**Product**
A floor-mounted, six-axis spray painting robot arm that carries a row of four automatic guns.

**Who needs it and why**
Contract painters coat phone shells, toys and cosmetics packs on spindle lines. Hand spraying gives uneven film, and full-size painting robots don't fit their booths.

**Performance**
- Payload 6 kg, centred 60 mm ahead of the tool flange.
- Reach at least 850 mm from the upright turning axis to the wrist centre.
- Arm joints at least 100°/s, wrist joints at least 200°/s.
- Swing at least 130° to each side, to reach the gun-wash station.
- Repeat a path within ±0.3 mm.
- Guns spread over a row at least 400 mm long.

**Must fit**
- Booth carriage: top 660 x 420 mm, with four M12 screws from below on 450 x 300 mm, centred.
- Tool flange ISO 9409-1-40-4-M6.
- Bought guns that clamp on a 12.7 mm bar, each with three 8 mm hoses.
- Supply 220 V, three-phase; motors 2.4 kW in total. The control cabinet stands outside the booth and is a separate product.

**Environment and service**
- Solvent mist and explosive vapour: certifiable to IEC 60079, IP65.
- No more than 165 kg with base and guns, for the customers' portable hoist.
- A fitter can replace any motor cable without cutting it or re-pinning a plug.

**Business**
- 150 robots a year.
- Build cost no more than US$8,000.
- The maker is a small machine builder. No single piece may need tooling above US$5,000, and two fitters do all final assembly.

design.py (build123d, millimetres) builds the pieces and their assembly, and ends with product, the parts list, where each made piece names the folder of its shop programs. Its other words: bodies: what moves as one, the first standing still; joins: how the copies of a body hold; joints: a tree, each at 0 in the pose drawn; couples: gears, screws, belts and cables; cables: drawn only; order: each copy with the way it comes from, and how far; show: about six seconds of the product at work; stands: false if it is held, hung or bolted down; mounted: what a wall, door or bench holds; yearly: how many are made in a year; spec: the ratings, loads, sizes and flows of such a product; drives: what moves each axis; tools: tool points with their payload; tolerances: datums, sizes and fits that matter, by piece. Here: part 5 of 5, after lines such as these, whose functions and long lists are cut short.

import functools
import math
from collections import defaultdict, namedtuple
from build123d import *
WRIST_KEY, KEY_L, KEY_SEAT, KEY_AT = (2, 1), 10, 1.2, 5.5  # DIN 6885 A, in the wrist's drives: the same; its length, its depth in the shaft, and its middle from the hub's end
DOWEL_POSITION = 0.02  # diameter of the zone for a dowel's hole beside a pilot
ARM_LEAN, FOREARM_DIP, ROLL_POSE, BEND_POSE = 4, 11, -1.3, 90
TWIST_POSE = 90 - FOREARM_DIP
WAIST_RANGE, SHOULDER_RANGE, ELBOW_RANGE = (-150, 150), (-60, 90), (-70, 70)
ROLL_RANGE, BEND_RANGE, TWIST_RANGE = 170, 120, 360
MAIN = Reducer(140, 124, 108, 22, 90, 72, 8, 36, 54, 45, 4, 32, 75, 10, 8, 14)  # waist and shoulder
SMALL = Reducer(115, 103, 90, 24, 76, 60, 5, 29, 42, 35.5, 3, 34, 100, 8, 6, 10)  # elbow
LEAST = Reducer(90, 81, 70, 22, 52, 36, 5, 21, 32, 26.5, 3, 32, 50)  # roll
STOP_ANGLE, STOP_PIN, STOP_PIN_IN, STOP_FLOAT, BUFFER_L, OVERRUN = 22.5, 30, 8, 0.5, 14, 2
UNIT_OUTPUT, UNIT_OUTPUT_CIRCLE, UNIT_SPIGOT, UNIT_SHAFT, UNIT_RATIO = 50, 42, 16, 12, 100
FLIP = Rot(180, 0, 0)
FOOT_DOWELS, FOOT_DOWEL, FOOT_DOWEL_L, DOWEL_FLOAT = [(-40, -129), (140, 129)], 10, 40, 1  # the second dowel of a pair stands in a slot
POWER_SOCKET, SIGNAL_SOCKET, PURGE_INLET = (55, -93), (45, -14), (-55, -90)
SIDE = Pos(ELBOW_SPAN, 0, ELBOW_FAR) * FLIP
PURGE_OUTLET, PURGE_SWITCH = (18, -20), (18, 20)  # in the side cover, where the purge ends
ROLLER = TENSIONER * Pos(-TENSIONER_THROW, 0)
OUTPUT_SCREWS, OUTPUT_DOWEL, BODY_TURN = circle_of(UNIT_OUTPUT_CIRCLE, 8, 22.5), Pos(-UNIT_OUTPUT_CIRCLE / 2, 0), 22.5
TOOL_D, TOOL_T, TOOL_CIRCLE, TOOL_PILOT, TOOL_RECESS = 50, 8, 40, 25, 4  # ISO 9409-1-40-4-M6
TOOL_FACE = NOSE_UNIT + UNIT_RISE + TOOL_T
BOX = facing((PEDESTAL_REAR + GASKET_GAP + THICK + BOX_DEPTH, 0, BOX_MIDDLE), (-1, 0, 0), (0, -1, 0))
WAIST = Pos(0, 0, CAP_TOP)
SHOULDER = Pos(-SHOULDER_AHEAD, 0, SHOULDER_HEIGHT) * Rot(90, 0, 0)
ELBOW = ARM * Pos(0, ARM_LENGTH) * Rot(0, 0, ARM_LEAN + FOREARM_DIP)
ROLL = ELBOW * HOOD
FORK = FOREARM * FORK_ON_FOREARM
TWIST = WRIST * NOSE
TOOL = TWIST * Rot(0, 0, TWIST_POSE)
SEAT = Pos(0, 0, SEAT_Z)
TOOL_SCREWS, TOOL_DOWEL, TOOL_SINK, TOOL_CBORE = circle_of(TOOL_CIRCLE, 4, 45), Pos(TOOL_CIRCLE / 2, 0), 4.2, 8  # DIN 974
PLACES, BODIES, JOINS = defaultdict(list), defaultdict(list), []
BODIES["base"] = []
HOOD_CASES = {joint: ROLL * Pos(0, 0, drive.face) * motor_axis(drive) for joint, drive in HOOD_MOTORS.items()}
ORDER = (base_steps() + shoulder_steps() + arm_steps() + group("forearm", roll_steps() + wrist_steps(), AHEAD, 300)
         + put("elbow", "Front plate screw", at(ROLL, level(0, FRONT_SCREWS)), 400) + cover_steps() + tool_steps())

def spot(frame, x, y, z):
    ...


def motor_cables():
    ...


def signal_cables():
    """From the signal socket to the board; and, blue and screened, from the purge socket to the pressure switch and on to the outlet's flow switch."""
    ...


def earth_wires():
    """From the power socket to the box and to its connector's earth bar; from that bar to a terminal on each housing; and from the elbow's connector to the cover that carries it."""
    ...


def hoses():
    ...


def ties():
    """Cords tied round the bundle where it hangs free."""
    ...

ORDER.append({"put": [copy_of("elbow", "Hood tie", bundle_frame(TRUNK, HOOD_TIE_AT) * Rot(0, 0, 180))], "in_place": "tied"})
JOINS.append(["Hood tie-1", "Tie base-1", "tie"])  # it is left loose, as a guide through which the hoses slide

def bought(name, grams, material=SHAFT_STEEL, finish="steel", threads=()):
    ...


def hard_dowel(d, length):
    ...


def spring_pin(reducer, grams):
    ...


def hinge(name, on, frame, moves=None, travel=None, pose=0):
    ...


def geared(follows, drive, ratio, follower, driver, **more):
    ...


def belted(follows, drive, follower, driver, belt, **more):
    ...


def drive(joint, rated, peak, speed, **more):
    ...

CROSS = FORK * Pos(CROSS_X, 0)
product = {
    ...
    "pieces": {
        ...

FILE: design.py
        "Tensioner screw": {"bought": "ISO7380 M3x20"},
        "Round cover screw": {"bought": "ISO10642 M3x10", "finish": "black steel"},
        "Roll motor screw": {"bought": "ISO4762 M4x16"},
        "Bend motor screw": {"bought": "ISO4762 M4x16"},
        "Twist motor screw": {"bought": "ISO4762 M3x12"},
        "Bar holder screw": {"bought": "ISO10642 M6x16"},
        "M3 set screw": {"bought": "ISO4026 M3x4"},
        "Gear set screw": {"bought": "ISO4026 M3x3"},
        "M4 set screw": {"bought": "ISO4026 M4x6"},
        "M5 set screw": {"bought": "ISO4026 M5x10"},
        "Bar set screw": {"bought": "ISO4026 M6x10"},
        "Parallel key": bought(f"parallel key DIN 6885 A {WRIST_KEY[0]} x {WRIST_KEY[0]} x {KEY_L}", 0.3),
        "Foot dowel": hard_dowel(FOOT_DOWEL, FOOT_DOWEL_L),
        "Cap dowel": hard_dowel(6, 20),
        "Main stop pin": hard_dowel(MAIN.pin, STOP_PIN),
        "Elbow stop pin": hard_dowel(SMALL.pin, STOP_PIN),
        "Main output pin": spring_pin(MAIN, 5.7),
        "Elbow output pin": spring_pin(SMALL, 3.3),
        "Roll dowel": {"bought": "ISO2338 4x16"},
        "Wrist dowel": hard_dowel(4, 10),
        "Tool dowel": hard_dowel(6, 16),
    },
    "bodies": dict(BODIES),
    # Flanges without a gasket (foot, cap, reducers, roll housing, fork, wall fittings) and threads that pass a wall are laid in sealant, all other
    # screws in thread locker; the wrist's mitre gears run in grease. None of these is listed
    "joins": JOINS + [["Pedestal back-1", "Pedestal foot-1", "weld"], ["Pedestal deck-1", "Pedestal back-1", "weld"]],
    "joints": [
        hinge("waist", "base", WAIST, "shoulder", WAIST_RANGE), hinge("waist input", "base", WAIST), hinge("waist motor", "base", PLACES["Waist motor case"][0]),
        hinge("shoulder", "shoulder", SHOULDER * SEAT, "lower arm", SHOULDER_RANGE, -ARM_LEAN), hinge("shoulder input", "shoulder", SHOULDER * SEAT), hinge("shoulder motor", "shoulder", PLACES["Shoulder motor case"][0]),
        hinge("elbow", "lower arm", ELBOW * SEAT, "elbow", ELBOW_RANGE, ARM_LEAN + FOREARM_DIP), hinge("elbow input", "elbow", ELBOW * SEAT), hinge("elbow motor", "elbow", PLACES["Elbow motor case"][0]),
        hinge("roll", "elbow", ROLL, "forearm", (-ROLL_RANGE, ROLL_RANGE), ROLL_POSE), hinge("roll input", "elbow", ROLL), hinge("roll motor", "elbow", HOOD_CASES["roll"]),
        hinge("bend", "forearm", FORK, "wrist", (-BEND_RANGE, BEND_RANGE), BEND_POSE), hinge("bend input", "forearm", FORK), hinge("upper cross shaft", "forearm", CROSS),
        hinge("middle tube", "forearm", ROLL * Rot(180, 0, 0)), hinge("bend motor", "elbow", HOOD_CASES["bend"]), hinge("upper roller", "forearm", FORK * ROLLER),
        hinge("twist", "wrist", TWIST, "flange", (-TWIST_RANGE, TWIST_RANGE), TWIST_POSE), hinge("twist input", "wrist", TWIST), hinge("idler", "wrist", FORK * FLIP), hinge("lower cross shaft", "forearm", CROSS * FLIP),
        hinge("inner shaft", "forearm", ROLL * Rot(180, 0, 0)), hinge("twist motor", "elbow", HOOD_CASES["twist"]), hinge("lower roller", "forearm", FORK * FLIP * ROLLER),
    ],

    # Each ratio holds with the other axes still: roll also winds the wrist's two shafts, and bend the idler, which the controller takes out
    "couples": [
        geared("waist input", "waist", -MAIN.ratio, "Main reducer input-1", "Main reducer output-1", unit=True),
        belted("waist motor", "waist input", "Waist motor pulley-1", "Waist input pulley-1", "Waist belt-1"),
        geared("shoulder input", "shoulder", -MAIN.ratio, "Main reducer input-2", "Main reducer output-2", unit=True),
        belted("shoulder motor", "shoulder input", "Shoulder motor pulley-1", "Shoulder input pulley-1", "Shoulder belt-1"),
        geared("elbow input", "elbow", SMALL.ratio, "Elbow reducer input-1", "Elbow reducer output-1", unit=True),
        belted("elbow motor", "elbow input", "Elbow motor pulley-1", "Elbow input pulley-1", "Elbow belt-1"),
        geared("roll input", "roll", -LEAST.ratio, "Roll reducer input-1", "Roll reducer output-1", unit=True),
        belted("roll motor", "roll input", "Roll motor pulley-1", "Roll input pulley-1", "Roll belt-1"),
        geared("bend input", "bend", -UNIT_RATIO, "Wrist reducer input-2", "Wrist reducer output-2", unit=True),
        belted("upper cross shaft", "bend input", "Cross pulley-1", "Cheek pulley-1", "Cheek belt-1"),
        belted("upper roller", "bend input", "Tensioner roller-1", "Cheek pulley-1", "Cheek belt-1", crossed=True),
        geared("middle tube", "upper cross shaft", -1, "Tube mitre gear-1", "Cross mitre gear-1"),
        belted("bend motor", "middle tube", "Bend motor pulley-1", "Tube pulley-1", "Hood belt-1"),
        geared("twist input", "twist", -UNIT_RATIO, "Wrist reducer input-1", "Wrist reducer output-1", unit=True),
        geared("idler", "twist input", -1, "Small mitre gear-4", "Small mitre gear-3"),
        belted("lower cross shaft", "idler", "Cross pulley-2", "Cheek pulley-2", "Cheek belt-2"),
        belted("lower roller", "idler", "Tensioner roller-2", "Cheek pulley-2", "Cheek belt-2", crossed=True),
        geared("inner shaft", "lower cross shaft", -1, "Small mitre gear-1", "Small mitre gear-2"),
        belted("twist motor", "inner shaft", "Twist motor pulley-1", "Shaft pulley-1", "Hood belt-2"),
    ],
    "drives": [drive("waist", 215, 540, 150), drive("shoulder", 270, 670, 120), drive("elbow", 115, 204, 150), drive("roll", 35, 55, 225),
               drive("bend", 29, 56, 225, **{"with": "roll"}), drive("twist", 18, 50, 225, **{"with": "bend"})],
    "tools": [{"on": "Tool flange-1", "at": spot(TOOL, 0, 0, TOOL_FACE + 60), "payload_kg": 6}],
    # The controller's cabinet holds the six drives, the 24 V supply, the safety relay, the stop buttons, and the purge unit with its intrinsically safe barriers.
    # Motor rail: 220 V from each drive through the power socket and the box's connector; 4.2 A rated and 12.6 A peak for waist and shoulder, 2.6 and 7.8 A for the elbow,
    #   1.6 and 4.8 A for roll and bend, 1.1 and 3.3 A for twist. One orange cable a motor carries its three phases, earth and brake.
    # Brake rail: 24 V, 2.2 A in all, from each drive's brake output through the same socket; a stop button or the booth's door cuts drives and brakes.
    # Encoder rail: 5 V, 0.6 A, through the signal socket, the trunk plug and the board's 1.1 A fuse, and by one black cable to each encoder.
    # Backup rail: 3.6 V, 0.2 mA, to the six encoders from two cells on the board, each through its own diode and a resistor that limits a short to 36 mA.
    #   They are changed through the box's hatch, one after the other, so that the encoders keep their turn counts with all power off.
    # Purge circuits: 8 V, 8 mA from the barriers, through their own socket and one blue, screened cable to the elbow's side cover, where the purge ends. The flow switch in the
    #   relief valve proves the flushing before any other rail is switched on; the pressure switch cuts them all when the pressure there is lost.
    # Thermal circuit: 24 V, 20 mA, through the signal socket and the board, which puts the six motors' protectors in series by two cores of each encoder cable, back to the safety relay.
    # Earth: a green wire each to pedestal, rear box, shoulder, lower arm, elbow and its side cover. Forearm, wrist and guns carry no current; conductive paint hoses drain their static.
    # The booth's hoses plug into the far side of the hose coupling. With hoses on, the controller keeps roll and twist together within half a turn.
    # The harness passes through the belts of waist, shoulder and elbow. Each cable unplugs behind the box's hatch, and each motor cable at its far end too;
    #   with the clamps open they are drawn singly through the sleeves, plugs and all, and a new belt goes over their ends.
    "cables": motor_cables() + signal_cables() + earth_wires() + list(hoses()) + list(ties()),
    "tolerances": {"Tool flange": {"general": "ISO 2768-mK", "datums": [[0, -TOOL_CIRCLE / 2, 0], [0, 0, 2]],  # the dowel holes are reamed from the probed bore
                                   "features": [{"at": spot(dowel, 0, 0, 2), "position": DOWEL_POSITION} for dowel in (OUTPUT_DOWEL, TOOL_DOWEL)]
                                   + [{"at": [0, 0, 2], "size": "H7", "position": DOWEL_POSITION}]}},
    "order": ORDER,
    "show": [{"move": {"waist": 25, "shoulder": 18, "elbow": -14, "roll": 0, "bend": 0, "twist": 15}, "seconds": 1.3},
             {"move": {"waist": -30, "shoulder": 30, "elbow": -30, "roll": 20, "bend": -25, "twist": -20}, "seconds": 1.5},
             {"move": {"waist": -10, "shoulder": -20, "elbow": 45, "roll": -15, "bend": -10, "twist": -30}, "seconds": 1.5},
             {"move": {"waist": 15, "shoulder": 10, "elbow": -32, "roll": -60, "bend": 15, "twist": 10}, "seconds": 1.3},
             {"move": {"waist": 0, "shoulder": 0, "elbow": 0, "roll": 0, "bend": 0, "twist": 0}, "seconds": 1}],
    "stands": False,
    "mounted": ["Mounting plate-1"],
    "spec": {"grams": 148000, "volts": 220, "watts": 2400, "ip": 65,
             "mates": [["Tool flange-1", "PCD 40"]],
             "flows": [{"of": "air", "bar": 0.005, "in": spot(BOX, *PURGE_INLET, -15), "out": spot(ELBOW * SIDE, *PURGE_OUTLET, 15), "bore": 4}]},
}
